A consumer toy brand wants a six-legged remote control robot, to be made under contract and sold under its own name for children from five years up. The child should see a helmeted figure that really steps, turns to face any way again and again, dances and talks. It has arms to pose by hand and claws that hold a small toy. Children will hold its legs, twist its body, pull its arms and put cells in backwards, and none of this may break it or hurt them. It is used indoors on tables and hard floors. Parents buy the cells in any shop: IEC R6 (14.5 × 50.5 mm) or R03 (10.5 × 44.5 mm).

The maker runs a moulding shop, a toolroom and assembly lines, and can call on suppliers of castings, pressings, springs, turned parts, rubber, textiles, circuit boards, motors, fasteners, printing and packaging.

| Need | Target or limit |
|---|---|
| Volume | 100,000 a year |
| Cost ex works, with remote, without cells | US$9 |
| Height | 200 mm |
| Footprint, arms in any pose | 150 × 150 mm |
| Mass with remote and all cells | 450 g |
| Remote | 110 × 50 × 30 mm, seven commands, one of them stop |
| Remote reach | 3 m |
| Robot supply | 4.5 V, 1.8 W average, 2 h of play |
| Walking speed | at least 20 mm/s |
| Foot lift in mid-step | at least 5 mm |
| Half turn to face the other way | 2 s |
| Load in a claw | 10 g |
| Force on a finger caught by a leg | 20 N |
| Pull on any part a child can grip | 90 N |
| Standards | EN 71-1, EN IEC 62115 |

---

**What the legs must carry**

1. *Load cases.* The robot with cells will weigh about 0.35 kg, or 3.4 N, and at times three feet carry it all. The abuse cases are a held foot, a twisted body and a 90 N pull on an arm. They decide more sizes than walking does.

2. *Two motors for six legs.* Two servos a leg would make twelve, and even at a dollar each they break the $9 aim. One motor for each side's three legs is cheap, but nothing keeps the two sides in step, so the robot could stand on one side's legs alone. I use one motor to walk and one to turn the torso on the leg cage. Gears then fix the step: three legs carry while three swing.

3. *Balance.* The toes stand about 51 mm from the axis, so the edges of a tripod lie 26 mm from it. The cells in the back shift the centre of mass by 69 g × 28 mm / 350 g = 6 mm.

**Making a foot step in the direction of the face**

4. *Level cranks.* An eccentric on an upright shaft moves its follower in a level plane and hardly lifts a foot. I lay the crank axis level across the torso. Two follower rings then run round upright circles in the torso's heading, half a turn apart. Each ring holds the ball ends of three legs and can turn on its carrier, so the legs stay put while the heading changes.

5. *Leg.* Each leg is a pantograph. Its hip stands 22 mm from the axis, the ball 9.7 mm and the upper knee 28.3 mm beyond the hip. With a throw of 1.75 mm the lift is 2 × 1.75 × 28.3 / 12.3 = 8 mm. The lower link is pinned at the hip; the upper one slides there, so the shin tilts and the toe of a front leg strokes 2 × 1.75 × 30.4 / 14 = 7.6 mm. Straight and arched links alternate round the cage.

6. *Carriers.* Each ring's carrier hangs on two crank gears, like a locomotive's coupling rod, and so cannot tilt in the crank plane. Seen from their common pinion the cranks stand 108° apart: three pinion teeth and nine crank teeth. One moulding therefore serves both and they run in step. The carriers are glass-filled nylon for stiffness.

7. *Central shaft.* One carrier ends in a hollow hub. The other ends in a 4 mm shaft that passes through the hub to the lower ring. At 40 N and 20.6 mm from its socket, the shaft sees 40 × 20.6 / 6.28 = 131 MPa. That is too much for a plastic shaft of this size, so it is headed steel.

**Torque, and where it must stop**

8. *Walking drive.* Lifting the robot takes 3.4 N × 2.3 × 1.75 mm = 14 mN·m at the cranks. A 130-size motor gives about 1 mN·m at 9,000 rpm. Four 3:1 stages make 81:1, so the cranks get about 1 × 81 × 0.9⁴ = 53 mN·m at 110 rpm. Its gears are module 0.5 acetal, and all but the motor's pinion run on 2 mm steel pins; ball bearings would add cost and nothing the child notices.

9. *Walking clutch.* A springy ring in a notched wheel slips at 0.026 N·m, about 0.07 N·m at the cranks. At mid-stroke this is 0.07 / 0.00175 = 40 N on a ring and 17 N at a foot.

10. *Waist drive.* A worm (20:1), a spur stage (3.6:1) and a pinion on a 64-tooth ring gear (5.33:1) give 384:1 and 23 rpm, so a half turn takes 1.3 s. A second clutch slips at 0.12 N·m at the waist, about 2.4 N at the ears, before a twist can strip teeth. The worm's lead angle is 5.7°, so greased friction should hold the heading, with little margin. If the torso drifts in tests, a thicker worm must lower that angle.

**A body that turns without end**

11. *No wire across the waist.* Motors, cells and boards all ride in the torso and head. Only the carriers, the shaft and the cheeks that guide them pass down through the ring gear. This saves a slip ring.

12. *Left and right shells.* Front and back halves would put the seam through both shoulder bores. With a middle seam each bore is whole, and notched ribs trap the eye mask, chest insert, speaker and switch as the shells close. Four screws enter from the right. The backpack, which is the battery bay, ties the shells together behind.

13. *Arms.* Each shoulder peg enters from outside up to a collar, and a washer-head screw holds it from inside, where a child cannot reach. The arm spreads on the peg's two trunnions. They are 3 mm thick, so a 90 N outward pull at the shoulder puts 45 × 3 / 2.65 = 51 MPa in each; at 2.6 mm it would be 78 MPa, above acetal's yield of about 65 MPa. O-rings give friction. A 10 g load needs 0.098 N × 53 mm = 5 mN·m at the shoulder and 3 mN·m at the elbow; I estimate 100 and 15 available. The forearm is screwed and cemented over the claw's flange.

**Power and signals**

14. *Cells.* 1.8 W at 4.5 V is 0.4 A, or 0.8 Ah in two hours. AAA cells are marginal at that current, so the robot takes three AA. The remote draws about 60 mA, and two AAA keep it thin. Shoulders in the bays let only a plus cap touch its plate, so a reversed cell makes no contact. Both doors have captive screws.

15. *Control.* Infrared costs less than radio. The receiver looks out of the chest. Moves are timed, without encoders, again for cost. The main board stands in the head, and no two of its sockets are alike, so no lead fits the wrong one. A fork on the gearbox holds the waist motor's leads off the gears. Resettable fuses and a current cut-off protect the motors.

**Making**

- Housings, cage, shins and lower links: injection-moulded ABS, mostly 1.2 to 1.5 mm thick and 2.1 mm where the seam has a tongue.
- Visor and chest insert: moulded polycarbonate, which passes visible or infrared light.
- Gears, follower rings, upper links, swivels, deck and shoulder pegs: moulded acetal, because they slide or spring. Most gears have their gate in a small well below the running face.
- Hub and worm: moulded nylon, which runs well on acetal.
- Contacts: stamped steel, nickel plated so that springs can be soldered on.
- Keypad: silicone, pressed over carbon pills.
- Bought: motors, pins, screws, O-rings, speaker, switch, receiver and emitter.

**Assembly and service**

1. Build the legs, arms, gearbox, backpack, face and remote as separate units.
2. Trap the deck between cage and ring gear, then fit the waist drive, bridge and gearbox.
3. Slide on the left shell with its boards, add the backpack, and plug in the leads from the open right side. Close the right shell and fit the ears.
4. From below, fit the upper ring with three legs, the hub, the shaft and the lower ring with the other three. Close with the bottom cap.

The lower ring's three legs come out after six cap screws and the washer's screw; the other three also need the shaft and the hub taken off. The head does not open so easily: one shell screw lies under the right ear, whose own screw lies under a glued cap.

**Check against the brief**

- Volume: not shown. Every piece is moulded, stamped, headed, coiled, etched or bought, but 100,000 robots a year need 600,000 shins and as many shields. Mould cavities, cycle times and assembly time must be worked out.
- Cost: not costed, so the US$9 stays open until parts, tools and labour are priced. Cost decided two motors, infrared, plain pins and timed moves.
- Height: met, 180 mm.
- Footprint: met in a square that turns with the torso, about 136 mm across spread claws and 132 mm over the legs.
- Mass: not shown. The budget is 376 g; the pieces as drawn come to about 410 g, only 9% under the limit of 450 g. A complete set must be weighed, and walls thinned if it is over.
- Remote: met, 93 × 42 × 25 mm with emitter and keys, and seven keys, one of them stop.
- Remote reach: to be tested; weakest from behind.
- Supply, power and play time: 4.5 V met; 1.8 W and 2 h to be tested.
- Cell sizes: met. The bays are 43.9 and 21.4 mm wide for three R6 (43.5 mm) and two R03 (21 mm), and the longest cells leave the springs 4 mm.
- Dancing and talking: motors and speaker are drawn; moves and speech are still to be written and tried.
- Walking speed: 15 mm a turn × 110 rpm = 28 mm/s before slip; to be tested. Side legs stroke about 8.2 mm, so feet scuff a little.
- Foot lift: 8 mm by geometry, less the play from crank to knee, which the leg doubles; to be tested.
- Half turn: 1.3 s at the motor's rated speed; to be tested.
- Claw load: to be tested; the estimated friction is ample.
- Caught finger: missed. A foot gives 17 N at mid-stroke, but more near the cranks' dead centres. In the open gap under the waist band a small fingertip reaches the cage's rim, 11.4 mm from the hip, where the force is 40 × 12.3 / 11.4 = 43 N. Before release each ring needs a sprung mount that keeps its push under 20 × 11.4 / 12.3 = 18.5 N at every crank angle, which a weaker clutch cannot do near the dead centres. The room for it, the foot lift it costs and the finger force are still to be tested. The model does not yet have these mounts.
- 90 N pull: missed on paper. An outward pull at the shoulder puts about 51 MPa in the shoulder peg's trunnions, below acetal's yield of about 65 MPa. But a hanging claw pulled straight out spreads the arm 21° to its stop, at most 11.5 mm above the trunnions and 49 mm × 90 N of leverage away from the hand. They then take at least 90 × (49 + 11.5) / 11.5 = 470 N, or 235 × 3 / 2.65 = 270 MPa each. Before release the arm must be able to bend toward such a pull and spring back, so that the pull comes in line with it; the model does not yet have such an arm. A measured pull is needed too; the arm cover takes the same pull, and the hold of its two screws, both below the trunnions, is still to be checked. Legs, ears and waist have no sum for this pull yet; the 2.8 mm pivots of the hip swivels come first.
- Standards: to be tested.

design.py (build123d, millimetres) builds the pieces and their assembly, and ends with product, the parts list, where each made piece names the folder of its shop programs. Its other words: bodies: what moves as one, the first standing still; joins: how the copies of a body hold; joints: a tree, each at 0 in the pose drawn; stops: copies that meet at the end of a range; loops: pins that close a linkage; couples: gears, screws, belts and cables; cables: drawn only; order: each copy with the way it comes from, and how far; show: about six seconds of the product at work; beside: lies by the product; yearly: how many are made in a year; spec: the ratings, loads, sizes and flows of such a product; drives: what moves each axis; tools: tool points with their payload; balances: it walks, flies, swims or balances. Part 1 of 4:

FILE: design.py
"""A six-legged infrared toy robot and its remote.

The torso turns on the leg cage and carries both drives. Two crank gears move two follower rings round upright
circles that lie in the torso's heading, half a turn apart. Each ring works three legs, each leg a pantograph.
Both drives have a slip clutch. Head and torso are one left and one right shell, screwed together from the right.
"""

import functools
import math

from build123d import *


DRAFT = 1.0
WALL, THIN, SEAM_WALL = 1.5, 1.2, 2.1  # the last where a tongue and its rebate share the wall

# Tapping screws: thread, pilot hole, clearance hole, boss, head recess
SMALL = dict(d=1.7, pilot=1.3, clear=2.0, boss=3.8, recess=3.8)
LARGE = dict(d=2.3, pilot=1.8, clear=2.6, boss=4.8, recess=4.8)
ELBOW_SCREW, SHOULDER_SCREW = dict(screw=SMALL, washer=5, length=6), dict(screw=LARGE, washer=10, length=8)  # washer-head screws
CAPTIVE = dict(d=2.5, length=5, neck=1.95, free=1.4, hole=2.15, head=5, insert=3.5, insert_length=4, boss=6.3)  # the doors' M2.5 screws and their brass inserts
PIN, PIN_TIGHT, PIN_KNURL, PIN_FREE, GEAR_BORE = 2.0, 1.94, 1.98, 2.15, 2.1  # steel pins; holes: tight in acetal and nylon, for a knurl in ABS, free, in a gear
LIP, LEAD_IN = 1, 0.3  # how far a tongue or spigot enters its mate, and the chamfer that finds it

# Head. Rows: x, depth to the front, depth to the back, underside, top. The last four raise the cheek round the ear.
HEAD_ROWS = [(0, 45, 37, 104, 170.7), (10, 44.7, 36.6, 104.2, 170.4), (19, 43.6, 35.2, 104.9, 169.3), (26, 41.7, 32.8, 106.5, 167.2), (30.2, 39.1, 30.2, 108.8, 164.5), (32.8, 35.6, 27.5, 111.9, 161.5),
             (34.6, 32.2, 25.1, 115.1, 158.7), (37, 30, 23.4, 117.2, 156.8), (38.9, 27.7, 21.5, 119.4, 154.7), (40.4, 24.9, 19.2, 122, 152.1)]
HEAD_MID, HEAD_FULLNESS = 136, 2.9
HEAD_SIDE = 39
CREST_ROWS = [(-21.5, 178.8), (-14, 179.3), (-7, 179.5), (0, 179.2), (7, 177.4), (14, 173.8), (20, 169), (25, 163.5)]  # y, top
CREST_FRONT = CREST_ROWS[0][0]
VISOR_BACK, VISOR_CHIN, VISOR_HALF, VISOR_LOW = -22.5, -32.6, 28.8, 108.6
GILLS = [((-26.3, 153), (-22.9, 148)), ((-21, 155.3), (-19, 149.9)), ((-15.9, 156.7), (-15.2, 151.2))]
CHEEK_AT = (-23.5, HEAD_MID)
JAW_PANEL = [(10.8, 121.3, 1), (13.4, 114.4, 1.5), (8, 112, 2)]
VISOR_SCREWS, VISOR_SEAT = [(-24.5, HEAD_MID), (24.5, HEAD_MID)], -33
EAR_Z, EAR_R, EAR_ROOT, EAR_FACE, EAR_CAP_R = 139, 16, 36.7, 45.2, 11
EYE_Z, EYE_SPAN, PIXEL, PIXEL_PITCH = 137, 28, 3.2, 6.4
PIXELS = [(e * EYE_SPAN / 2 + i * PIXEL_PITCH / 2, j * PIXEL_PITCH / 2) for e in (-1, 1) for i in (-1, 1) for j in (-1, 1)]
MASK_HALF, MASK_TAB, MASK_PLATE, MASK_DEEP, EYE_HALF, FILM, FILM_HALF = 31.5, 5.9, 1.3, 8, 6.2, 0.3, 6
EYE_BOARD_GAP, EYE_BOARD, EYE_BOARD_HOLES = 2.6, (42, 22), [(0, -7), (0, 7)]
MAIN_BOARD_AT, MAIN_BOARD, MAIN_BOARD_HOLES = (23.6, -2, 135), (52, 34), [(-23.5, 0), (23.5, 0)]
BOARD, REMOTE_BOARD = 1.6, 1.2
# JST sockets, no two alike, so that each plug fits only its own: series, pins, first pin
SOCKETS = {"cells": ("XH", 2, (-23, -12.6)), "switch": ("XH", 3, (-23, 13.2)), "motors": ("PH", 4, (-1, -13.2)),
           "receiver": ("PH", 3, (17, -13.2)), "speaker": ("PH", 2, (-12, 13.6)), "eyes": ("ZH", 3, (15, 14.5))}
SOCKET_PITCH = {"XH": 2.5, "PH": 2, "ZH": 1.5}
EYE_PADS = [(3, -9), (5.5, -9), (8, -9)]
SPEAKER_D, SPEAKER_Y, SPEAKER_Z, SPEAKER_RIM = 28, 28.2, 129, 2.2
SWITCH_Y, SWITCH_Z, SWITCH_HOLES, SWITCH_THROW = 25.5, 157, 15, 3
SWITCH_PLATE, SWITCH_BODY, SWITCH_HIGH, SWITCH_DEEP = 9.8, 5.7, 2.9, 5.5  # half widths, half height, depth

# Torso. Profile: radius, height. Arches: the two steps round each shoulder, as y, z
TORSO_FLANK = [(34.2, 67.7), (33.1, 82), (31.4, 93), (29.8, 101), (28.4, 106.5), (26, 114)]
TORSO_WALL, PANEL = 1.3, 1.0
ARCHES = [[(-21.4, 66), (-20.6, 79.7), (-18.2, 87.9), (-14.6, 94.2), (-9.5, 99.3), (0, 102.2)], [(-25.8, 66), (-24.5, 81.6), (-21.6, 91.1), (-17, 97.9), (-11, 102.2), (0, 104.6)]]
BAND_R, BAND_LOW, BAND_TOP = 37.5, 57.9, 67.3
SHOULDER_Z, STUB_R, STUB_END = 92.7, 8.4, 34.3
CHEST_WELL, JAW_WELL = (-28.5, 72.2), (-26, 113.5)
SHELL_SCREWS = [CHEST_WELL, JAW_WELL, (16.5, 111.5), (0, 150.5)]  # the last two, at the nape and under the right ear
SCREW_FLOOR, TUBE_D = 1.4, 7.2  # under the head of a sunk screw, and round its well
CHEST_SEAT, CHEST_TABS, SENSOR_Z = -28.9, (3.3, 9.3, 94, 102.5), 99.5
RECEIVER_LEGS = (-2.5, 0, 2.5)  # VS1838: output, ground and supply, from the left with the lens in front and the legs down
PACK_HALF, PACK_FLOOR, PACK_RIM, PACK_LOW, PACK_TOP = 29.2, 20.7, 37.8, 60.6, 107.3
PACK_SCREW, PACK_LUG = (16, 88), 23
# Bays for IEC R6 (AA) and R03 (AAA) cells: diameter, length, plus cap, pitch, axis above the floor
AA = dict(d=14.3, length=50.3, nub=5.1, pitch=14.55, high=7.6)
AAA = dict(d=10.3, length=44.3, nub=3.7, pitch=10.6, high=5.6)
CELL_SPRING = dict(wire=0.4, outer=4, coils=4, free=8, fitted=4.2)  # bears within the 4.3 mm minus pole of an AAA; 5 N, and over 3.5 N on the shortest cell of either size
CELL_Z, DOOR_SCREW_Z, DOOR_HOOKS, DOOR_SLIDE = 83.9, 110.2, (-12, 12), 1.3
STRIP, LEAF, LEAF_BEND, CONTACT_SCREW = 0.3, 5, 0.4, 6.6
LEAD, LEAD_HOLE, LEAD_SEAT = 0.9, 3.1, 2.7  # 28 AWG wire; its hole and its place on a contact, from the screw

# Waist and leg cage
PLATE_LOW, PLATE_TOP, PLATE_R, PLATE_BORE = 57.6, 58.9, 33.6, 9.7
DECK_LOW, DECK_TOP, DECK_R, WAIST_R, THRUST_R = 59.1, 60.4, 35.7, 14.6, 16.2
POST_R, POST_LOW = 27, 32
LEGS = [60 * k for k in range(6)]  # from the front, counter-clockwise from above
RING_SCREW_R = 12.4

# Legs
HIP_R, HIP_HIGH, HIP_LOW, LINK_LENGTH = 22, 48.5, 34.5, 29
UPPER_LINK_LENGTH = 28.3
LINK_HALF, LINK_RAIL, LINK_DEEP, LINK_ARCH, SLOT_HALF = 5, 1.35, 2.5, 2, 2.7
CROSS_BAR, HIP_ABOVE, HIP_BELOW, TAIL_HALF = (5.1, 8), 3.2, 4, (1, 1.7)  # of an upper link; its tail widens from ball to root
SWIVEL_LOW, SWIVEL_TOP, SWIVEL_PIVOT = 30.3, 52.4, 2.8
KNEE_R, KNEE_Z = 50.7, 30.4  # the lower knee of a standing leg
SHIN_HALF, SHIN_BACK, SHIN_FRONT, SHIN_SEAT = 7, 47.2, 58.6, 56.2
SHIELD_SCREWS = [(-SHIN_SEAT, 11), (-SHIN_FRONT, 37)]
SHIELD_BACK, SHIELD_TOE, SHIELD_WALL, SHIELD_GROOVE, SHIELD_SLOTS = 43.4, 56.2, 1.3, 14.6, (20, 28)
THROW, BALL_R, BALL_D, TAIL_RISE, RING_HALF = 1.75, 9.7, 4, 4.8, 2.2
HUB_R, HUB_SCREW_X, HUB_SPIGOT, SHAFT_D = 6.6, 4, 0.5, 4
HUB_TOP = HIP_HIGH + TAIL_RISE + RING_HALF + 0.1
SHAFT_SOCKET, SHAFT_NUT_Z, SHAFT_TOP, SHAFT_THREAD, COLLAR = 64.3, 67.5, 70.5, 4.2, (6, 1)  # the collar is a hexagon: across flats, thickness
SQUARE_NUT, RING_WASHER, RING_SCREW = (7, 2.2), (16, 1.5), (2.5, 6)  # DIN 562 M4; diameter and thickness; ISO 7045 M2.5

# Gears, all of module 0.5
MODULE, SHIFT, BACKLASH = 0.5, 0.3, 0.1
GATE_WELL, WEB_GATE, FLANGE_GATE, CRANK_GATE = 0.4, (2.7, 0), (2.4, 0), (1.3, 2.1)  # the stub of a gate lies below the running face
PINION, WHEEL, WORM_WHEEL, CLUTCH_WHEEL, WAIST_PINION, RING_GEAR = 10, 30, 20, 36, 12, 64
STAGE = MODULE * (PINION + WHEEL) / 2
CRANK_Z, CRANK_SPREAD, ECCENTRIC_D = 78.5, 54, 7.2
CRANK_Y = STAGE * math.sin(math.radians(CRANK_SPREAD))
OUTPUT_AT = (0, CRANK_Z + STAGE * math.cos(math.radians(CRANK_SPREAD)))
WALK_MOTOR_AT, WALK_MOTOR_FACE, MOTOR_NOSE = (-9, 95.3), 4.3, 6.15
FIRST_AT = (WALK_MOTOR_AT[0] + STAGE, WALK_MOTOR_AT[1])
GEAR_FACE, GEAR_STEP, OUTPUT_WHEEL_X, WHEEL_ROOM = 2, 2.4, 4.6, 8.2  # nothing stands within the last radius of a wheel's pin
# The shaft carrier hangs on the waist's axis, so that its load does not tilt it. Each face that guides a carrier has SIDE_PLAY.
CARRIER, CRANK_FACE, SIDE_PLAY = 2.5, 3, 0.05
CRANK_X = -CARRIER / 2 - SIDE_PLAY - CRANK_FACE / 2
SHAFT_CARRIER_X, HUB_CARRIER_X = (-CARRIER / 2, CARRIER / 2), (2 * CRANK_X - CARRIER / 2, 2 * CRANK_X + CARRIER / 2)
GUIDE_X, GUIDE_HALF, GUIDE_LOW = SIDE_PLAY - HUB_CARRIER_X[0], 3.3, 57.5  # the cheeks between which the hub carrier's foot runs
BOX_LEFT, BOX_RIGHT, PIN_START = -7.1, 13.4, -9.4
BOX_SCREWS, BOX_DOWELS, BOX_FEET = [(-19.8, 80.5), (16.1, 102.5)], [(-21.2, 99), (15.9, 70.2)], [(17.5, -8, 69.5), (17.5, 8, 69.5), (-10.9, 16, 78)]
WORM_AT, WORM_D, WORM_LENGTH, WAIST_MOTOR_FACE = (-20, 74.8), 5, 8, -11.5
WORM_WHEEL_AT = (WORM_AT[0] + WORM_D / 2 + MODULE * WORM_WHEEL / 2, -18.4)
RING_TOP, CLUTCH_LOW, CLUTCH_FACE, BRIDGE_Z, BRIDGE_ROOF = 64.9, 65.2, 3.2, 68.7, 78.1
BRIDGE_SCREWS = [(11, -19, BRIDGE_Z), (-25.6, -14.3, BRIDGE_ROOF)]
# Slip clutches, greased: radius and wall of the spring ring, radius to its lugs, and the number, radius and depth of the wheel's notches
WAIST_CLUTCH = dict(r=6, wall=0.8, lug=3.9, notches=30, notch=6.8, deep=0.25)  # slips at 0.022 N m, which is 0.12 N m at the waist
WALK_CLUTCH = dict(r=4.7, wall=0.75, lug=2.7, notches=24, notch=5.45, deep=0.22)  # slips at 0.026 N m, which is 0.07 N m at the cranks and 17 N at a foot
CLUTCH_ROOM, LUG_LOW, LUG_TOP = 2.05, 0.6, 1.55

SPREAD_X, ARM_RIM, ARM_FACE, ARM_LENGTH, LAP = 38, -3.4, 8.1, 23.5, 2.1
PEG_D, PEG_END, TRUNNION_D, TRUNNION_END, ARM_SCREWS, COVER_DEEP = 6, 27.3, 3, 7.6, [(-6, -4.8), (6, -4.8)], 3.2
PEG_COLLAR, CLAW_NECK, CLAW_FLANGE, CLAW_TAIL, CLAW_CORE = (8.4, 33.1), 5.2, 6.6, 6, 1.8
# O-rings, bore and cord, give the joints of the arms their friction; each is squeezed by a fifth
SHOULDER_RING, SPREAD_RING, ELBOW_RING, WRIST_RING, SQUEEZED = (PEG_D, 1.5), (TRUNNION_D, 1), (4, 1), (4, 1), 0.8
SHOULDER_RING_X, SPREAD_RING_Y, WRIST_RING_Z, LAP_GAP, ELBOW_FLOOR = 28.4, 6, 3.9, 0.2, 2.2
FOREARM_LENGTH, FOREARM_STEP, FOREARM_SCREW, FOREARM_FLOOR, CLAW_REACH, CLAW_HALF = 18.5, 5.8, 9.2, 1.6, 29.5, 4.6
FOREARM_PEGS = [(s * 3.1, -11.4) for s in (-1, 1)]
ARM_POSES = {"left": (1, 48, 57), "right": (-1, 62, 42)}

# Remote
REMOTE_OUTLINE = [(10.5, 45), (21, 17), (11.5, -45)]
REMOTE_CROWN = [(8.5, 42), (17, 17), (11.5, -28)]
REMOTE_SEAM, REMOTE_TOP, REMOTE_WALL = 11, 23, 1.9
KEY_PITCH, KEY_SIZE = 8.7, (11.6, 7)
KEYS = [(0, 24.5 - k * KEY_PITCH) for k in range(5)]
PAIR_KEYS = [(-5.4, -20.5), (5.4, -20.5)]
LAMP_Y = 35
REMOTE_BOARD_Z, REMOTE_BOARD_HOLES = 17, [(-11.5, 9), (11.5, 9)]
REMOTE_SCREWS, REMOTE_CELL_Y, REMOTE_BAY_FLOOR = [(-8.6, 32.4), (8.6, 32.4), (0, -38)], 2, 12.4
REMOTE_DOOR_SCREW, REMOTE_DOOR_BOSS, REMOTE_DOOR_SLIDE, EMITTER_PADS, CELL_PAD = -27.6, 3.5, 1.6, [(-1.5, 31), (1.5, 31)], 3.5
MAT, KEY_WEB, KEY_TRAVEL, PILL = 0.8, dict(wall=0.5, wide=0.75, high=2.4, length=5), 0.8, (4, 0.5)  # a key buckles at about 2 N
REMOTE_BOARD_EDGE = [(5, 39), (5, 28), (14.4, 22), (14.4, 7), (10.4, -26.8)]


def crossing(a, ra, b, rb):
    """Where the circles about a and b cross, left of the line from a to b."""
    gap = math.dist(a, b)
    turn = math.atan2(b[1] - a[1], b[0] - a[0]) + math.acos((ra**2 + gap**2 - rb**2) / (2 * ra * gap))
    return a[0] + ra * math.cos(turn), a[1] + ra * math.sin(turn)


SECOND_AT = crossing(FIRST_AT, STAGE, OUTPUT_AT, STAGE)
CLUTCH_AT = crossing((0, 0), MODULE * (WAIST_PINION + RING_GEAR) / 2, WORM_WHEEL_AT, MODULE * (PINION + CLUTCH_WHEEL) / 2)


# Features of mouldings. A sketch along "x" lies in (y, z), along "y" in (x, z), along "z" in (x, y).

def polar(r, angle, about=(0, 0)):
    return about[0] + r * math.cos(math.radians(angle)), about[1] + r * math.sin(math.radians(angle))


def plane(along, level):
    return {"x": Plane.YZ.offset(level), "y": Plane.XZ.offset(-level), "z": Plane.XY.offset(level)}[along]


def facing(at, z, x=None):
    return Plane(origin=at, z_dir=z, x_dir=x).location if x else Plane(origin=at, z_dir=z).location


def outline(*corners):
    """A flat face through corners (u, v) or (u, v, radius)."""
    if sum(a[0] * b[1] - a[1] * b[0] for a, b in zip(corners, corners[1:] + corners[:1])) < 0:
        corners = corners[::-1]
    face = Face(Wire.make_polygon([c[:2] for c in corners]))
    for u, v, *radius in corners:
        if radius and radius[0]:
            face = face.fillet_2d(radius[0], [face.vertices().sort_by_distance((u, v, 0))[0]])
    return face


def both_sides(*corners):
    """The corners of an outline that is symmetric about its v axis."""
    return [*corners, *((-c[0], *c[1:]) for c in corners[::-1] if c[0])]


def box(u0, u1, v0, v1, radius=0):
    return outline((u0, v0, radius), (u1, v0, radius), (u1, v1, radius), (u0, v1, radius))


def disc(at, d):
    return Face(Wire.make_circle(d / 2, Plane(origin=(*at, 0))))


def oblong(a, b, d):
    """A bar of width d with round ends about a and b."""
    way = math.degrees(math.atan2(b[1] - a[1], b[0] - a[0]))
    p, q = ([(*polar(d / 2, way + turn, end), 0) for turn in turns] for end, turns in ((a, (90, 180, 270)), (b, (-90, 0, 90))))
    return Face(Wire([Edge.make_three_point_arc(*p), Edge.make_line(p[2], q[0]), Edge.make_three_point_arc(*q), Edge.make_line(q[2], p[0])]))


def merged(*faces):
    first, *others = (face if face.normal_at().Z > 0 else -face for face in faces)
    (face,) = first.fuse(*others).clean().faces()
    return face


def prism(face, start, end, along="z", draft=DRAFT):
    """The face drawn from start to end, narrowing by the draft."""
    face = plane(along, start).location * face
    way = plane(along, end).origin - plane(along, start).origin
    if not draft:
        return Solid.extrude(face, way)
    return Solid.extrude_taper(face if face.normal_at().dot(way) > 0 else -face, way, draft)


def cone(at, d, start, end, along="z", draft=DRAFT, tip=None):
    """A round pin of diameter d at start, narrowing by the draft or to the diameter tip."""
    a, b = (plane(along, level).from_local_coords(at) for level in (start, end))
    tip = d - 2 * abs(end - start) * math.tan(math.radians(draft)) if tip is None else tip
    axis = Plane(origin=a, x_dir=plane(along, 0).x_dir, z_dir=b - a)
    return Solid.make_cylinder(d / 2, abs(end - start), axis) if tip == d else Solid.make_cone(d / 2, tip / 2, abs(end - start), axis)


def block(x0, x1, y0, y1, z0, z1):
    return Solid.make_box(abs(x1 - x0), abs(y1 - y0), abs(z1 - z0), Plane(origin=(min(x0, x1), min(y0, y1), min(z0, z1))))


def lofted(along, *sections, ruled=True):
    """A solid through sections (level, face)."""
    return Solid.make_loft([(plane(along, level).location * face).outer_wire() for level, face in sections], ruled)


def turned(*corners, axis=Axis.Z):
    """A solid of revolution through corners (radius, height) about z, or (x, radius) about x."""
    return Solid.revolve(Plane.XZ.location * outline(*corners), 360, axis)


def cut(*tools):
    add(list(tools), mode=Mode.SUBTRACT)


def trim(tool):
    add(tool, mode=Mode.INTERSECT)


def pilot(at, screw, start, end, along="z"):
    return cone(at, screw["pilot"] + 0.04, start, end, along, 0.5)


def gland_radius(ring):
    bore, cord = ring
    return bore / 2 + SQUEEZED * cord


def clearance(at, screw, start, end, along="z"):
    return cone(at, screw["clear"], start, end, along, 0)


def lead_in(at, d, mouth, way, along="z", size=LEAD_IN):
    """The chamfer at the mouth of a hole of diameter d that runs that way."""
    return cone(at, d + 2 * size, mouth, mouth + way * 1.5 * size, along, tip=d - size)


def spigot(at, d, start, end, along="z"):
    """A round pin with a chamfered end."""
    neck = end - math.copysign(LEAD_IN, end - start)
    return cone(at, d, start, neck, along, 0).fuse(cone(at, d, neck, end, along, tip=d - 2 * LEAD_IN))


# Body: a left and a right shell that part at x = 0. The left one is drawn, and the right one is its mirror image but for the fastenings.

@functools.cache
def helmet(inset=0.0, seam=0.0):
    """The whole helmet, inset from its skin, and by so much more along the seam."""
    rows, sections = [(-r[0], *r[1:]) for r in HEAD_ROWS[:0:-1]] + HEAD_ROWS, []
    for k, (x, front, back, low, high) in enumerate(rows):
        a, b = rows[max(k - 1, 0)], rows[min(k + 1, len(rows) - 1)]
        slope = math.atan2(a[4] - b[4], b[0] - a[0])
        sink, points = inset * math.cos(slope) + seam * min(1, max(0, 2 - abs(x) / 12)), []
        for step in range(24):
            out, up = polar(1, 15 * step - 90)
            scale = (abs(out) ** HEAD_FULLNESS + abs(up) ** HEAD_FULLNESS) ** (-1 / HEAD_FULLNESS)
            depth, height = (back if out > 0 else front) - sink, (high - HEAD_MID if up > 0 else HEAD_MID - low) - sink
            points.append(Vector(x - inset * math.sin(slope), depth * scale * out, HEAD_MID + height * scale * up * (1 - 0.02 * scale * abs(out))))
        sections.append(Wire([Edge.make_spline(points, periodic=True, parameters=list(range(25)))]))
    return Solid.make_loft(sections)


@functools.cache
def crest(inset=0.0):
    sections = []
    for k, (y, top) in enumerate(CREST_ROWS):
        a, b = CREST_ROWS[max(k - 1, 0)], CREST_ROWS[min(k + 1, len(CREST_ROWS) - 1)]
        half, top = 13.6 - inset - 0.025 * abs(y), top - inset * math.hypot(1, (b[1] - a[1]) / (b[0] - a[0]))
        flank = [(half + 8, top - 19 - inset), (half + 1, top - 3.8), (half - 0.4, top - 2.1), (half - 2.4, top - 1.2)]
        left = [(-u, v) for u, v in flank]
        edges = [Edge.make_three_point_arc(flank[3], (0, top), left[3]), Edge.make_line(flank[0], left[0])]
        edges += [e for p in (flank, left) for e in (Edge.make_line(p[0], p[1]), Edge.make_three_point_arc(*p[1:]))]
        sections.append((y - (k == 0), Face(Wire(edges))))
    brow = outline(*both_sides((30, 24 - inset), (30, CREST_FRONT + inset + 0.4), (0, CREST_FRONT + inset)))
    return (lofted("y", *sections, ruled=False) & prism(brow, 130, 190, draft=0)).solid()


def before(y):
    """All that lies before y, with draft for the cores of the shells."""
    return prism(outline(*both_sides((40, -60), (40, y - 0.35), (0, y + 0.15))), 50, 190, draft=0)


def crest_panel():
    panel = prism(outline(*both_sides((0, 170.65), (11.8, 170.8, 0.8), (10.6, 176.2, 2), (0, 177, 40))), CREST_FRONT - 2, CREST_FRONT + 2, "y", 0)
    return (panel & before(CREST_FRONT + 0.5)).solid()


def visor_window(grow=0.0):
    half, low = VISOR_HALF + grow, VISOR_LOW - grow
    window = prism(outline(*both_sides((half + 0.4, 180), (half + 0.4, low + 1.2, 10), (0, low - 0.6, 150))), -48, VISOR_BACK + 1, "y")
    return ((window & before(VISOR_BACK + grow)) - (block(-39, 39, -50, 0, 100, HEAD_MID) - before(VISOR_CHIN + grow))).solid()


def ear_pocket(grow=0.0):
    """The seat of the ear; its fin clocks it."""
    fin = outline((-1 - grow, 150), (-1 - grow, 152.2), (4 - grow, 158.6 + grow), (22 + grow, 158.6 + grow), (18.6 + grow, 144.3 - grow), (8, 141))
    return prism(merged(disc((0, EAR_Z), 2 * (EAR_R + 0.2 + grow)), fin), EAR_ROOT - grow, 50, "x", 0)


@functools.cache
def under_skin(depth, seam=0.0):
    """The left half of the head, less a skin of that depth."""
    return left_half(helmet(depth, seam), -1, HEAD_SIDE - depth)[0]


def skin_deep(depth, *tools):
    """Tools that reach only so deep under the helmet's skin."""
    return [s for tool in tools for s in (tool - under_skin(depth)).solids()]


def torso_body(below, grow):
    """A solid of revolution along the torso's flank, grown by so much, on a run of corners. It ends inside the helmet."""
    flank = [(r + grow, z) for r, z in TORSO_FLANK]
    corners = [flank[-1], (0, flank[-1][1]), *below, flank[0]]
    edges = [Edge.make_spline(flank), *(Edge.make_line(a, b) for a, b in zip(corners, corners[1:]))]
    return Solid.revolve(Plane.XZ.location * Face(Wire(edges)), 360, Axis.Z).rotate(Axis.Z, 180)


@functools.cache
def flank(grow, low=BAND_TOP - 0.6):
    return torso_body([(0, low), (TORSO_FLANK[0][0] + grow, low)], grow)


def breast(arch, inset=0.0):
    """All that lies before and above an arch round the shoulder."""
    curve = [(y - inset, z + inset) for y, z in arch]
    corners = [curve[-1], (curve[-1][0], 116), (-45, 116), (-45, 60), (curve[0][0], 60), curve[0]]
    return prism(Face(Wire([Edge.make_spline(curve), *(Edge.make_line(a, b) for a, b in zip(corners, corners[1:]))])), -2, 45, "x", 0)


def chest_outline(grow):
    wide, low = 7.4 + grow * 0.75, 92.7 - grow
    return outline(*both_sides((wide, 104.6 + min(grow, 3.6)), (wide - 0.2, 100.4, 9), (3.9 + 0.6 * grow, low, 4 + 0.75 * grow)))


def pack_outline(grow=0.0):
    return outline(*both_sides((PACK_HALF + grow, PACK_LOW - grow, 1.5), (PACK_HALF + grow, 104.4, 2), (27 + grow, PACK_TOP + grow, 2)))


def left_half(shape, start=0.0, end=HEAD_SIDE):
    return (shape & block(start, end, -60, 60, 40, 190)).solids()


def body_skin():
    band = [(0, BAND_LOW - 0.2), (PLATE_R + 0.7, BAND_LOW - 0.2), (BAND_R - 0.5, BAND_LOW), (BAND_R, BAND_LOW + 0.5), (BAND_R, BAND_TOP - 0.9), (BAND_R - 0.9, BAND_TOP)]
    with BuildPart() as skin:
        add(left_half(torso_body(band, 0)))
        for k, arch in enumerate(ARCHES):
            add(left_half(flank(PANEL * (k + 1) / len(ARCHES)) & breast(arch)))
        for rise, grow in ((0.7, 5.9), (1.4, 2.3)):  # the collar, in two steps
            add(left_half(flank(PANEL + rise) & prism(chest_outline(grow), -20, -36, "y", 2)))
        add(turned((26, 0), (26, STUB_R), (STUB_END, STUB_R - 0.15, 0.5), (STUB_END, 0), axis=Axis.X).moved(Pos(0, 0, SHOULDER_Z) * Rot(90, 0, 0)))
        add(block(0, 2, 0.5 - BAND_R, -PLATE_R - 0.5, BAND_LOW - 0.2, BAND_LOW + 0.5))  # a flat for the gate
        add(left_half(helmet()))
        add(left_half(crest()))
    return skin.part


def body_rooms():
    """The inside, with the groove that holds the deck."""
    wall, lip = BAND_R - WALL, PLATE_R + 0.7
    groove = [(0, 50), (lip, 50), (lip, DECK_LOW - 0.15), (wall, DECK_LOW + 0.02), (wall, DECK_TOP - 0.02), (lip, DECK_TOP + 0.15), (lip, DECK_TOP + 1.15), (wall, DECK_TOP + 1.35)]
    torso = torso_body([*groove, (wall, BAND_TOP - 1.4), (TORSO_FLANK[0][0] - TORSO_WALL, BAND_TOP - 1)], -TORSO_WALL)
    head = under_skin(WALL, SEAM_WALL - WALL) - ear_pocket(WALL)
    return [torso, (flank(PANEL - WALL, BAND_TOP - 2) & breast(ARCHES[-1], 1.2)).solid(), head.solid(), crest(SEAM_WALL), cone((0, SHOULDER_Z), 2 * STUB_R - 2.4, 25, STUB_END - 1.3, "x")]


def inside(*posts):
    """Bosses and ribs, ended within the shell's wall."""
    head, ends = under_skin(WALL / 2), ear_pocket(WALL / 2)
    return [s for post in posts for s in ((post & head) - ends if post.center().Z > PACK_TOP else post & flank(-0.5)).solids()]


def shelf(x, y0, y1, z, thick=1.3):
    """A level rib that runs in from the wall as far as x, where it is so thick."""
    half = thick / 2 + (HEAD_SIDE - x) * math.tan(math.radians(0.5))
    return prism(box(y0, y1, z - half, z + half), HEAD_SIDE, x, "x", 0.5)


def shoulder_seat():
    """The journal of the shoulder peg, between the gland of its O-ring and the recess for its collar."""
    bore, gland, (collar, face) = PEG_D / 2 + 0.1, gland_radius(SHOULDER_RING), PEG_COLLAR
    corners = [(PEG_END, 0), (PEG_END, gland + 0.3), (PEG_END + 0.4, gland), (SHOULDER_RING_X + 1, gland), (SHOULDER_RING_X + 1, bore + 0.02), (face - 0.35, bore - 0.02), (face - 0.05, bore + 0.3), (face - 0.05, collar / 2 + 0.1), (36, collar / 2 + 0.1), (36, 0)]
    return turned(*corners, axis=Axis.X).moved(Pos(0, 0, SHOULDER_Z))


def body_openings():
    """For the visor, the chest insert and the backpack."""
    slot = lambda half: outline(*both_sides((0, -0.86), (half, -0.74, 0.7), (half, 0.74, 0.7), (0, 0.86)))
    grille = [prism(Pos(0, SPEAKER_Z + z) * slot(half), 39, 30, "y", 0) for z, half in ((-6, 7), (-2, 10), (2, 10), (6, 7))]
    half, low, front = PACK_HALF + 0.1, PACK_LOW - 0.25, PACK_FLOOR - THIN
    pack = prism(outline(*both_sides((0, low - 0.35), (half, low, 1), (half, 104.4, 2), (27.1, PACK_TOP + 0.1, 2), (0, PACK_TOP + 0.45))), 15, 45, "y", 0)
    pack &= prism(outline(*both_sides((0, front - 0.35), (30, front), (30, 46))), 50, 120, draft=0)
    knob = prism(box(-3.3, 3.3, SWITCH_Z - 1.8, SWITCH_Z + 1.8, 0.5), 38, 29, "y", 0)
    return [visor_window(), prism(chest_outline(0.15), -36, CHEST_SEAT + 2.9, "y", 0), pack.solid(), knob, *grille]


def switch_room():
    half, deep = SWITCH_HIGH + 0.05, SWITCH_DEEP + 0.05
    return prism(outline(*both_sides((SWITCH_PLATE + 0.1, SWITCH_Y + 0.05), (SWITCH_PLATE + 0.1, SWITCH_Y - 0.6), (SWITCH_BODY + 0.05, SWITCH_Y - 0.6), (SWITCH_BODY + 0.05, SWITCH_Y - deep))), SWITCH_Z - half, SWITCH_Z + half, draft=0)


@functools.cache
def body_shell():
    """What both shells share. Notched ribs trap the eye mask, the chest insert, the speaker and the switch."""
    _, tab, tab_low, tab_top = CHEST_TABS
    with BuildPart() as shell:
        add(body_skin())
        for room in body_rooms():
            cut(room)
        cut(ear_pocket())
        add(inside(*(shelf(VISOR_HALF + 0.5, -45, VISOR_SEAT + 3, EYE_Z + s * (MASK_TAB + 0.25), 2.3) for s in (-1, 1))))
        add(inside(*(shelf(x, SPEAKER_Y - SPEAKER_RIM - 1.9, 40, SPEAKER_Z + z) for x, z in ((12.6, 0), (8.6, -9), (8.6, 9)))))
        add(inside(shelf(4, SWITCH_Y - SWITCH_DEEP - 1.9, 40, SWITCH_Z), *(shelf(4, SWITCH_Y - 2, 40, SWITCH_Z + s * (SWITCH_HIGH + 0.7)) for s in (-1, 1))))
        add(inside(*(shelf(x, -35, CHEST_SEAT + 2.9, z) for x, z in ((6.2, tab_low + 1.2), (7.8, tab_top - 1.2)))))
        add([cone((0, SHOULDER_Z), 11, STUB_END - 1, PEG_END + 0.1, "x"), cone((0, EAR_Z), LARGE["boss"], EAR_ROOT - 0.5, EAR_ROOT - 6.5, "x")])
        add(inside(cone(PACK_SCREW, TUBE_D, 34, PACK_LUG + 0.1, "x")))
        cut(block(0, MASK_HALF + 0.1, VISOR_SEAT - 0.05, VISOR_SEAT + MASK_PLATE + 0.05, EYE_Z - MASK_TAB - 0.05, EYE_Z + MASK_TAB + 0.05))
        cut(block(0, tab + 0.1, CHEST_SEAT - 0.05, CHEST_SEAT + THIN + 0.05, tab_low - 0.1, tab_top + 0.1))
        cut(cone((0, SPEAKER_Z), SPEAKER_D + 0.2, SPEAKER_Y - SPEAKER_RIM - 0.05, SPEAKER_Y + 0.05, "y", 0), switch_room())
        cut(shoulder_seat(), pilot((0, EAR_Z), LARGE, EAR_ROOT, EAR_ROOT - 5.3, "x"))
        cut(cone(PACK_SCREW, LARGE["recess"] + 0.2, 34, PACK_LUG + 0.1 + SCREW_FLOOR, "x", tip=LARGE["recess"]), clearance(PACK_SCREW, LARGE, PACK_LUG, 30, "x"))
        cut(crest_panel())
        cut(*skin_deep(0.5, *(prism(oblong(*gill, 1.25), 41, 30, "x") for gill in GILLS), cone(CHEEK_AT, 9.4, 36, 42, "x", 0)))
        cut(*skin_deep(0.25, prism(outline(*both_sides(*JAW_PANEL)), 30, 42, "x", 0)))
    return shell.part


def seam_band(outer, inner, deep, grow=0.0):
    """The strip of the seam between two depths under the skin, up the back of the head and over the crest."""
    seam = Plane.YZ.location * box(-60, 60, 40, 190)
    flat = lambda *bodies: merged(*(Plane.YZ.location.inverse() * face for body in bodies for face in (body & seam).faces()))
    head = flat(helmet(outer), crest(outer)) - flat(helmet(inner), crest(inner))
    return [prism(strip, 0, -deep, "x", 0) for strip in (head & box(CREST_FRONT + 2.5 - grow, 45, SPEAKER_Z + 8 - grow, 185)).faces()]


def jaw_web(thick):
    """Ties the post of the jaw's screw to the chin."""
    return prism(oblong(JAW_WELL, (-30, 108.5), thick + 0.4), 22, 0.3, "x", 0.5)


def make_left_shell():
    """It carries the main board, the tongue of the seam and the key that turns with the deck."""
    x, y, z = MAIN_BOARD_AT
    board_posts = [(y + u, z + v) for u, v in MAIN_BOARD_HOLES]
    with BuildPart() as shell:
        add(body_shell())
        add(seam_band(1.1, SEAM_WALL - 0.02, LIP))
        cut(*body_openings())
        add(inside(*(cone(at, LARGE["boss"] + 0.7, 39, 0, "x", tip=LARGE["boss"]) for at in SHELL_SCREWS), jaw_web(2)))
        add([spigot(at, LARGE["boss"] - 0.2, 0, -LIP, "x") for at in SHELL_SCREWS])
        add(inside(*(cone(at, SMALL["boss"] + 0.5, 39, x, "x") for at in board_posts)))
        add(block(PLATE_R + 0.7, BAND_R - 1, -1.9, 1.9, DECK_LOW - 0.5, DECK_TOP + 0.5))
        cut(*(pilot(at, LARGE, -LIP, 12, "x") for at in SHELL_SCREWS), *(pilot(at, SMALL, x, x + 8, "x") for at in board_posts))
    return shell.part


def make_right_shell():
    """It has the screw wells and the rebate of the seam."""
    with BuildPart() as shell:
        add(body_shell())
        cut(*(strip.mirror(Plane.YZ) for strip in seam_band(1.03, SEAM_WALL + 0.5, LIP + 0.15, 0.3)))
        add(inside(*(cone(at, TUBE_D + 0.7, 39, 0, "x", tip=TUBE_D) for at in SHELL_SCREWS), jaw_web(4)))
        cut(*(cone(at, LARGE["recess"] + 0.7, 41, LIP + SCREW_FLOOR, "x", tip=LARGE["recess"]) for at in SHELL_SCREWS))
        cut(*(tool for at in SHELL_SCREWS for tool in (cone(at, LARGE["boss"], 0, LIP, "x", 0), clearance(at, LARGE, 0, LIP + SCREW_FLOOR, "x"))))
        cut(*body_openings())
        mirror(about=Plane.YZ, mode=Mode.REPLACE)
    return shell.part


def make_visor():
    with BuildPart() as visor:
        add(helmet())
        trim(visor_window(-0.1))
        cut(helmet(WALL))
        add([(cone(at, LARGE["boss"] + 0.3, -46, VISOR_SEAT, "y") & helmet(WALL / 2)).solid() for at in VISOR_SCREWS])
        cut(*(pilot(at, LARGE, VISOR_SEAT, VISOR_SEAT - 7.2, "y") for at in VISOR_SCREWS))
    return visor.part


def make_left_ear():
    """About the ear's axis, which is x. Its screw lies under the cap."""
    with BuildPart() as ear:
        add(turned((EAR_ROOT, 0), (EAR_ROOT, EAR_R), (42.4, EAR_R - 0.15, 1), (EAR_FACE, EAR_CAP_R + 1.2, 1), (EAR_FACE, 0), axis=Axis.X))
        fin = prism(outline((-0.8, 13), (11.4, 28.4, 0.6), (14.5, 28.4, 0.6), (22.4, 22, 0.6), (18.4, 5.5), (8, 3)), EAR_ROOT, 43, "x", 2)
        add((fin & prism(outline((30, 0), (43, 0), (42.4, 15), (40.8, 29), (30, 29)), -5, 30, "y", 0)).solid())
        cut(turned((EAR_ROOT, TUBE_D / 2), (EAR_ROOT, EAR_R - WALL), (41.8, EAR_R - 1.7), (43, 12.6), (43, TUBE_D / 2 + 0.15), axis=Axis.X))
        cut(cone((0, 0), 2 * EAR_CAP_R + 0.8, EAR_FACE, EAR_FACE - 0.9, "x", 0), clearance((0, 0), LARGE, EAR_ROOT, EAR_FACE, "x"))
        cut(cone((0, 0), LARGE["recess"] + 0.13, EAR_FACE, EAR_ROOT + SCREW_FLOOR, "x", tip=LARGE["recess"]))
        cut(prism(outline((6.5, 17), (12.5, 25.5), (14, 25.5), (15, 24), (10.5, 15)), EAR_ROOT, 39.6, "x"))  # cored
        for k in range(4):  # louvres
            y, z = 16.4 - 0.75 * k, 23.6 - 2.9 * k
            cut(prism(outline((y, z), (y + 3.9, z - 2.8), (y + 3.4, z - 4.7), (y - 0.5, z - 1.9)), 43, 39.2, "x"))
    return ear.part


def make_right_ear():
    with BuildPart() as ear:
        add(make_left_ear())
        mirror(about=Plane.YZ, mode=Mode.REPLACE)
    return ear.part


def make_ear_cap():
    """Its rim lies on z = 0."""
    peg = LARGE["recess"] / 2
    with BuildPart() as cap:
        with BuildSketch(Plane.XZ):
            with BuildLine():
                Polyline((0, 4.8), (0, 3.3), (1.15, 3.3), (1.25, -3.5), (peg - LEAD_IN, -3.5), (peg - 0.03, LEAD_IN - 3.5), (peg + 0.03, 2.95))
                ThreePointArc((peg + 0.03, 2.95), (6, 2.3), (9.7, 0.9))
                Polyline((9.7, 0.9), (9.8, 0), (EAR_CAP_R, 0), (EAR_CAP_R, 1.1))
                ThreePointArc((EAR_CAP_R, 1.1), (10.6, 2), (9.7, 2.7))
                ThreePointArc((9.7, 2.7), (5, 4.25), (0, 4.8))
            make_face()
        revolve(axis=Axis.Z)
        with BuildSketch(Plane.XZ.rotated((0, 0, 25))):  # curved groove
            Polygon((5.8, 3.75), (6.6, 3.5), (7, 5), (5.5, 5), align=None)
        revolve(axis=Axis.Z, revolution_arc=130, mode=Mode.SUBTRACT)
    return cap.part


def make_eye_mask():
    """Its back lies on z = 0, the light wells point up, and the shells hold it by a tab at each end."""
    with BuildPart() as mask:
        add(prism(merged(box(-28, 28, -10, 10, 2), box(-MASK_HALF, MASK_HALF, -MASK_TAB, MASK_TAB, 0.5)), 0, MASK_PLATE, draft=0))
        add([prism(box(s * EYE_SPAN / 2 - EYE_HALF, s * EYE_SPAN / 2 + EYE_HALF, -EYE_HALF, EYE_HALF, 1), MASK_PLATE, MASK_DEEP) for s in (-1, 1)])
        add([cone(at, SMALL["boss"], 0, -EYE_BOARD_GAP, draft=0) for at in EYE_BOARD_HOLES])
        cut(*(prism(box(x - PIXEL / 2 - 0.2, x + PIXEL / 2 + 0.2, y - PIXEL / 2 - 0.2, y + PIXEL / 2 + 0.2), 0, MASK_DEEP + 0.1) for x, y in PIXELS))
        cut(*(pilot(at, SMALL, -EYE_BOARD_GAP, MASK_PLATE + 0.1) for at in EYE_BOARD_HOLES))
        cut(*(clearance((x, z - EYE_Z), LARGE, 0, MASK_PLATE) for x, z in VISOR_SCREWS))
    return mask.part


def make_eye_diffuser():
    """Milky film over the mouths of one eye's wells: each shows as an evenly lit square from any side."""
    with BuildPart() as film:
        add(prism(box(-FILM_HALF, FILM_HALF, -FILM_HALF, FILM_HALF, 1), 0, FILM, draft=0))
    return film.part


def bare_board(corners, holes, thickness=BOARD):
    with BuildPart() as board:
        add(prism(outline(*corners), 0, thickness, draft=0))
        cut(*(clearance(at, SMALL, 0, thickness) for at in holes))
    return board.part


def board_edge(width, height):
    return both_sides((width / 2, -height / 2), (width / 2, height / 2))


def main_board_edge():
    """Notched for the post of the top screw."""
    (y, z), (_, middle, level), corners = SHELL_SCREWS[-1], MAIN_BOARD_AT, board_edge(*MAIN_BOARD)
    x, low, top = middle - y, z - level - 3.3, MAIN_BOARD[1] / 2
    return [*corners[:2], (x + 3.3, top), (x + 3.3, low), (x - 3.3, low), (x - 3.3, top), *corners[2:]]


def make_eye_board():
    return bare_board(board_edge(*EYE_BOARD), EYE_BOARD_HOLES)


def make_main_board():
    return bare_board(main_board_edge(), MAIN_BOARD_HOLES)


def make_chest_insert():
    """Dyed to pass infrared light. The receiver sits behind its slot, and the shells trap its tabs."""
    near, far, low, top = CHEST_TABS
    with BuildPart() as insert:
        add(flank(PANEL + 1.2))
        trim(prism(chest_outline(0), CHEST_SEAT, -36, "y"))
        add([block(s * near, s * far, CHEST_SEAT, CHEST_SEAT + THIN, low, top) for s in (-1, 1)])
        cut(cone((0, SENSOR_Z), 4.3, CHEST_SEAT, CHEST_SEAT - 2.1, "y", 2), prism(box(-1.5, 1.5, SENSOR_Z - 0.7, SENSOR_Z + 0.7, 0.4), -34, CHEST_SEAT, "y", 0))
    return insert.part


# Battery bays and their contacts

def bay_half(cell):
    """From the middle of a bay to its end walls."""
    return (cell["length"] + CELL_SPRING["fitted"]) / 2 + STRIP


def cell_trough(cell):
    """About one cell's place on the floor, with its plus end toward +x. Only the plus cap reaches the contact between two shoulders, and
    the floor is marked plus and minus: gives the shoulders and the marks."""
    end, high = bay_half(cell), cell["high"]
    side = outline((end + 0.5, 0), (end - STRIP - 0.6, 0), (end - STRIP - 0.5, high + 2), (end, high + 3.5), (end + 0.5, high + 3.5))
    shoulders = [(prism(side, -6, 6, "y", 0) & prism(box(end - 3, end + 3, *sorted((s * 3, s * 4.9))), 0, high + 4)).solid() for s in (-1, 1)]
    marks = [prism(merged(box(10, 15, -0.5, 0.5), box(12, 13, -2.5, 2.5)), 0, -0.25, draft=0), block(-15, -10, -0.5, 0.5, 0, -0.25)]
    return shoulders, marks


AA_TROUGHS = [facing((0, PACK_FLOOR, CELL_Z + k * AA["pitch"]), (0, 1, 0), (s, 0, 0)) for k, s in ((-1, -1), (0, 1), (1, -1))]

AAA_TROUGHS = [facing((s * AAA["pitch"] / 2, REMOTE_CELL_Y, REMOTE_BAY_FLOOR), (0, 0, -1), (0, s, 0)) for s in (1, -1)]


def shape_troughs(cell, places):
    shoulders, marks = cell_trough(cell)
    add([place * shoulder for place in places for shoulder in shoulders])
    cut(*(place * mark for place in places for mark in marks))


def bay_outline(grow=0.0):
    half, high = bay_half(AA) + grow, 1.5 * AA["pitch"] + 0.15 + grow
    return outline(*both_sides((half, CELL_Z - high, 0.5), (half, CELL_Z + high - 1.9), (half - 1.4, CELL_Z + high)))


def badge(inset):
    return outline(*((28 + u, 90.5 + v) for u, v in both_sides((3.6 - inset / 2, inset - 11), (7 - inset, inset / 2 - 7.6), (7 - inset, 7.6 - inset / 2), (3.6 - inset / 2, 11 - inset))))


def robot_contacts():
    """Screw places (x, z) of the contacts in the robot's bay."""
    return [(s * (bay_half(AA) - CONTACT_SCREW), CELL_Z + t * AA["pitch"] / 2) for s in (-1, 1) for t in (-1, 1)]


def hook_slots():
    return [block(x - 3.1, x + 3.1, PACK_RIM - 2.9, PACK_RIM - 1.5, PACK_LOW - 1, PACK_LOW + 2.5) for x in DOOR_HOOKS]


def pack_pilot(side):
    return pilot(PACK_SCREW, LARGE, side * (PACK_LUG + 0.2), side * (PACK_LUG - 5.5), "x")


def make_backpack():
    """The battery bay. A screw through each shell holds it by a lug, which ties the shells together at the back."""
    (y, z), front = PACK_SCREW, PACK_FLOOR - THIN
    with BuildPart() as pack:
        add(prism(pack_outline(), PACK_RIM, front, "y", 0.5))
        for s in (-1, 1):  # the framed badge on each side
            add(prism(badge(0), s * (PACK_HALF - 0.6), s * (PACK_HALF + 0.7), "x", 20))
            cut(prism(badge(2), s * (PACK_HALF + 0.7), s * PACK_HALF, "x", 10))
            add(prism(oblong((28, 86), (28, 95.5), 2.2), s * PACK_HALF, s * (PACK_HALF + 0.6), "x", 10))
            lug = merged(disc(PACK_SCREW, LARGE["boss"] - 0.2), outline((y - 0.1, z - 2.29), (front, z - 2.4), (front, z + 2.4), (y - 0.1, z + 2.29)))
            add((prism(lug, s * (PACK_LUG - 7), s * (PACK_LUG + 1), "x", 0) & prism(box(*sorted((s * (PACK_LUG - 5.5), s * (PACK_LUG + 0.05))), z - 4, z + 4), front, y - 3, "y", 0.5)).solid())
        add([cone(at, SMALL["boss"], PACK_FLOOR, PACK_FLOOR - 4.4, "y") for at in robot_contacts()])
        add(prism(oblong((0, PACK_TOP - 1), (0, DOOR_SCREW_Z), CAPTIVE["boss"]) - block(-5, 5, 100, PACK_TOP - 0.8, -1, 1), PACK_RIM, PACK_RIM - 5.2, "y"))
        cut(prism(bay_outline(0.16), PACK_RIM + 1, PACK_FLOOR, "y", 0.5), *hook_slots())
        shape_troughs(AA, AA_TROUGHS)
        cut(cone((0, DOOR_SCREW_Z), CAPTIVE["insert"], PACK_RIM, PACK_RIM - CAPTIVE["insert_length"] - 0.3, "y", 0), pack_pilot(-1), pack_pilot(1))
        cut(*(pilot(at, SMALL, PACK_FLOOR, PACK_FLOOR - 5, "y") for at in robot_contacts()))
        cut(*(cone((s * (bay_half(AA) - CONTACT_SCREW - LEAD_HOLE), CELL_Z - s * AA["pitch"] / 2), 2, PACK_FLOOR, front, "y", 0) for s in (-1, 1)))  # for the supply leads
    return pack.part


HOOK_Z = PACK_LOW + 1.55


def make_battery_door():
    with BuildPart() as door:
        add(prism(merged(pack_outline(-0.4), oblong((0, PACK_TOP - 2), (0, DOOR_SCREW_Z), CAPTIVE["boss"])), PACK_RIM, PACK_RIM + 1.3, "y", 0))
        for x in DOOR_HOOKS:
            root, tip = HOOK_Z + 1.4, HOOK_Z - DOOR_SLIDE
            hook = outline((PACK_RIM, root), (PACK_RIM, HOOK_Z), (PACK_RIM - 1.6, HOOK_Z), (PACK_RIM - 1.6, tip), (PACK_RIM - 2.8, tip), (PACK_RIM - 2.8, root))
            add(prism(hook, x - 3, x + 3, "x", 0))
            cut(block(x - 3, x + 3, PACK_RIM, PACK_RIM + 2, PACK_LOW - 1, HOOK_Z))  # the steel that forms the hook passes here
        add([block(x - 0.6, x + 0.6, PACK_RIM - 2.1, PACK_RIM, 66, 101) for x in (-18, 0, 18)])  # ribs keep the cells down
        cut(cone((0, DOOR_SCREW_Z), CAPTIVE["hole"], PACK_RIM, PACK_RIM + 2, "y", 0))
    return door.part


def leaf_top(cell):
    return cell["high"] + LEAF / 2 + 0.3


def contact(cell, leaves):
    """A foot on z = 0 with its screw at y = 0, and for each cell an upright with its back on x = 0. It takes a plus cap, or a spring is soldered to it."""
    with BuildPart() as strip:
        with BuildSketch(Plane.XZ) as side:
            with BuildLine():
                foot = Line((-2.5, STRIP / 2), (-LEAF_BEND - STRIP, STRIP / 2))
                knee = JernArc(foot @ 1, foot % 1, LEAF_BEND + STRIP / 2, 90)
                Line(knee @ 1, (-STRIP / 2, leaf_top(cell)))
            trace(line_width=STRIP)
        for y in leaves:
            add(Pos(0, y * cell["pitch"] / 2 + LEAF / 2) * Solid.extrude(side.sketch.face(), (0, -LEAF, 0)))
        add(prism(outline(*contact_foot(cell, leaves)), 0, STRIP, draft=0))
        cut(clearance((-CONTACT_SCREW, 0), SMALL, 0, STRIP))
    return strip.part


def contact_foot(cell, leaves):
    """Corners of a contact's foot, from the first upright's outer edge round to the last one's."""
    front, back, neck, far, tab = -1.7, -4.2, 1.7, cell["pitch"] / 2 + LEAF / 2, -CONTACT_SCREW - 3
    near = [(front, -far), (back, -far), (back, -neck)] if len(leaves) > 1 else [(front, -neck)]
    return [*near, (tab, -neck), (tab, neck), (back, neck), (back, far), (front, far)]


def make_link_contact():
    return contact(AA, (-1, 1))


def make_end_contact():
    return contact(AA, (1,))


def make_cell_spring():
    with BuildPart() as spring:
        add(cone((0, 0), CELL_SPRING["outer"], 0, CELL_SPRING["fitted"], draft=0))
        Hole(CELL_SPRING["outer"] / 2 - CELL_SPRING["wire"])
    return spring.part


# Arms. Each piece has x pointing away from the torso and hangs along -z; left and right share all but the forearm.

def peg_pilot():
    return pilot((0, 0), LARGE, PEG_END - SPREAD_X, 0.8, "x")


def make_shoulder_peg():
    """About the spread axis. It goes into the shell up to its collar; a screw from inside keeps it, and the O-ring on its journal."""
    r, end, (collar, face) = PEG_D / 2, PEG_END - SPREAD_X, PEG_COLLAR
    with BuildPart() as peg:
        inner, outer = face - SPREAD_X, STUB_END - SPREAD_X - 0.05
        add(turned((end, 0), (end, r - LEAD_IN), (end + LEAD_IN, r), (inner, r), (inner + 0.05, collar / 2), (outer - 0.05, collar / 2), (outer, r), (0, r), (2.4, 2.2, 1), (2.4, 0), axis=Axis.X))
        add([cone((0, 0), TRUNNION_D, s * 2, s * TRUNNION_END, "y", 0) for s in (-1, 1)])
        cut(peg_pilot())
    return peg.part


def shoulder_block(inset=0.0):
    rows = [(ARM_RIM, 11.5, 9.8, 14), (2, 10.9, 7.8, 12.5), (ARM_FACE - 1 - inset, 9.4, 6, 10.6), (ARM_FACE - inset, 8.4, 5.5, 9.7)]
    sections = []
    for x, half, corner, low in rows:
        half, low = half - inset, low - inset
        corners = [(-half, 0), (-half, -corner + inset / 2), (-5.6 + inset / 2, -low), (5.6 - inset / 2, -low), (half, -corner + inset / 2), (half, 0)]
        edges = [Edge.make_line(a, b) for a, b in zip(corners, corners[1:])]
        sections.append((x, Face(Wire([*edges, Edge.make_three_point_arc((half, 0), (0, half), (-half, 0))]))))
    return Solid.make_loft([(plane("x", x).location * face).outer_wire() for x, face in sections[:3]]).fuse(lofted("x", *sections[2:])).clean()


def arm_neck(end):
    return outline(*both_sides((6.2, -8), (6.2 - 2.2 * (end - 8) / (ARM_LENGTH - 8), -end)))


def trunnion_bed():
    """Bores for the trunnions, each with a groove for its O-ring."""
    grooves = [cone((0, 0), 2 * gland_radius(SPREAD_RING), s * (SPREAD_RING_Y - 0.65), s * (SPREAD_RING_Y + 0.65), "y", 0) for s in (-1, 1)]
    return [cone((0, 0), TRUNNION_D + 0.2, -TRUNNION_END - 0.3, TRUNNION_END + 0.3, "y", 0), *grooves]


def rim_relief():
    """Lets the spread arm swing past the torso."""
    return prism(outline((ARM_RIM, 3.5), (ARM_RIM + 3.5, 15), (ARM_RIM, 15)), -15, 15, "y", 0)


def make_upper_arm():
    with BuildPart() as arm:
        elbow = (0, -ARM_LENGTH)
        add(shoulder_block())
        add([prism(arm_neck(ARM_LENGTH), LAP + LAP_GAP, 6.4, "x", 4), prism(arm_neck(ARM_LENGTH - 5.4), -1.2, LAP + LAP_GAP, "x", 0)])
        add(block(ARM_RIM, -1.2, -5.5, 5.5, -14, -13))
        add(turned((LAP + LAP_GAP, 0), (LAP + LAP_GAP, 4.2), (ARM_FACE, 4, 0.8), (ARM_FACE, 0), axis=Axis.X).moved(Pos(0, 0, -ARM_LENGTH)))
        add(cone(elbow, 3.8, LAP + LAP_GAP, LAP - ELBOW_FLOOR, "x", 0))  # the elbow's spigot
        cut(shoulder_block(THIN), rim_relief())
        cut(prism(outline(*both_sides((4, -14.2), (3.5, -16.9))), -1.2, 5, "x"))  # cored
        add([prism(box(s * 3.2, s * (TRUNNION_END + 0.2), -4.2, 3.3), ARM_FACE - 1, 0, "x") for s in (-1, 1)])  # saddles
        add([cone(at, SMALL["boss"] + 0.2, ARM_FACE - 1, 0, "x") for at in ARM_SCREWS])
        cut(*trunnion_bed(), *(pilot(at, SMALL, 0, 5, "x") for at in ARM_SCREWS))
        cut(pilot(elbow, SMALL, LAP - ELBOW_FLOOR, ARM_FACE - 1.1, "x"))
    return arm.part


def make_arm_cover():
    """Closes the shoulder block from inside, and squeezes the O-rings on the peg's trunnions."""
    with BuildPart() as cover:
        add(prism(outline(*both_sides((5.6, 7.5), (9.6, 2.5), (9.6, -6.4), (4.6, -10.2))), 0, -COVER_DEEP, "x", 0.6))
        cut(prism(outline((-THIN, 9), (-THIN, 3.3), (0.3 - COVER_DEEP, 1.5), (-COVER_DEEP, 0), (-COVER_DEEP, 9)), -11, 11, "y", 0))
        add(block(STUB_END - SPREAD_X + 0.02, 0, -1.5, 1.5, -7.8, -6.4))  # rests on the torso's stub when the arm is down
        cut(prism(oblong((0, -0.2), (0, 9), PEG_COLLAR[0] + 0.3), -4, 0, "x", 0.6), *trunnion_bed())  # the slot passes the collar of the peg
        cut(*(clearance(at, SMALL, 0, -SCREW_FLOOR, "x") for at in ARM_SCREWS), *(cone(at, SMALL["recess"], -COVER_DEEP, -SCREW_FLOOR, "x") for at in ARM_SCREWS))
    return cover.part


def forearm_outline(start):
    half = lambda u: 4.1 + 1.2 * u / FOREARM_LENGTH
    return outline(*both_sides((half(start), -start), (half(FOREARM_LENGTH), -FOREARM_LENGTH)))


def wrist_seat():
    """The claw's neck, flange, O-ring and tail."""
    neck, flange, gland, tail, top = CLAW_NECK / 2 + 0.07, CLAW_FLANGE / 2 + 0.1, gland_radius(WRIST_RING), WRIST_RING[0] / 2 + 0.07, WRIST_RING_Z + 0.7
    seat = turned((0, -1), (neck, -1), (neck, 1.55), (flange, 1.6), (flange, 3.15), (gland, 3.2), (gland, top), (tail, top + 0.05), (tail, CLAW_TAIL + 0.2), (0, CLAW_TAIL + 0.2))
    return seat.moved(Pos(LAP, 0, -FOREARM_LENGTH) * Rot(0, 0, 90))


def elbow_gland():
    bore, cord = ELBOW_RING
    return cone((0, 0), bore + 2.4 * cord, LAP, LAP + LAP_GAP - SQUEEZED * cord, "x", 0)


def make_left_forearm():
    """About the elbow: the inner half, which laps the upper arm. Its heel stops it when the arm is straight."""
    with BuildPart() as forearm:
        add(prism(merged(forearm_outline(0), disc((0, 0), 8.3), outline((0, 0), (4.1, 0), (4.1, 5.4), (2.6, 5.4), (1, 3.6))), LAP, -2.3, "x"))
        cut(cone((0, 0), 5.6, -2.3, LAP - ELBOW_FLOOR, "x"), cone((0, 0), ELBOW_RING[0], -2.3, LAP, "x", 0))
        cut(cone((0, -FOREARM_SCREW), 4, -2.3, LAP - FOREARM_FLOOR, "x"), clearance((0, -FOREARM_SCREW), SMALL, -2.3, LAP, "x"))
        cut(wrist_seat(), elbow_gland(), *(cone(at, 1.5, LAP, LAP - 1.8, "x", 0) for at in FOREARM_PEGS))
    return forearm.part


def make_right_forearm():
    with BuildPart() as forearm:
        add(make_left_forearm())
        mirror(about=Plane.XZ, mode=Mode.REPLACE)
    return forearm.part


def make_forearm_cover():
    """Pegged, screwed and cemented to the forearm, so that a child cannot lever the claw out."""
    with BuildPart() as cover:
        add(prism(forearm_outline(FOREARM_STEP), LAP, 6.85, "x", 3))
        add([spigot(at, 1.4, LAP, LAP - 1.5, "x") for at in FOREARM_PEGS])
        cut(wrist_seat())
        cut(pilot((0, -FOREARM_SCREW), SMALL, LAP, LAP + 3.95, "x"))
    return cover.part
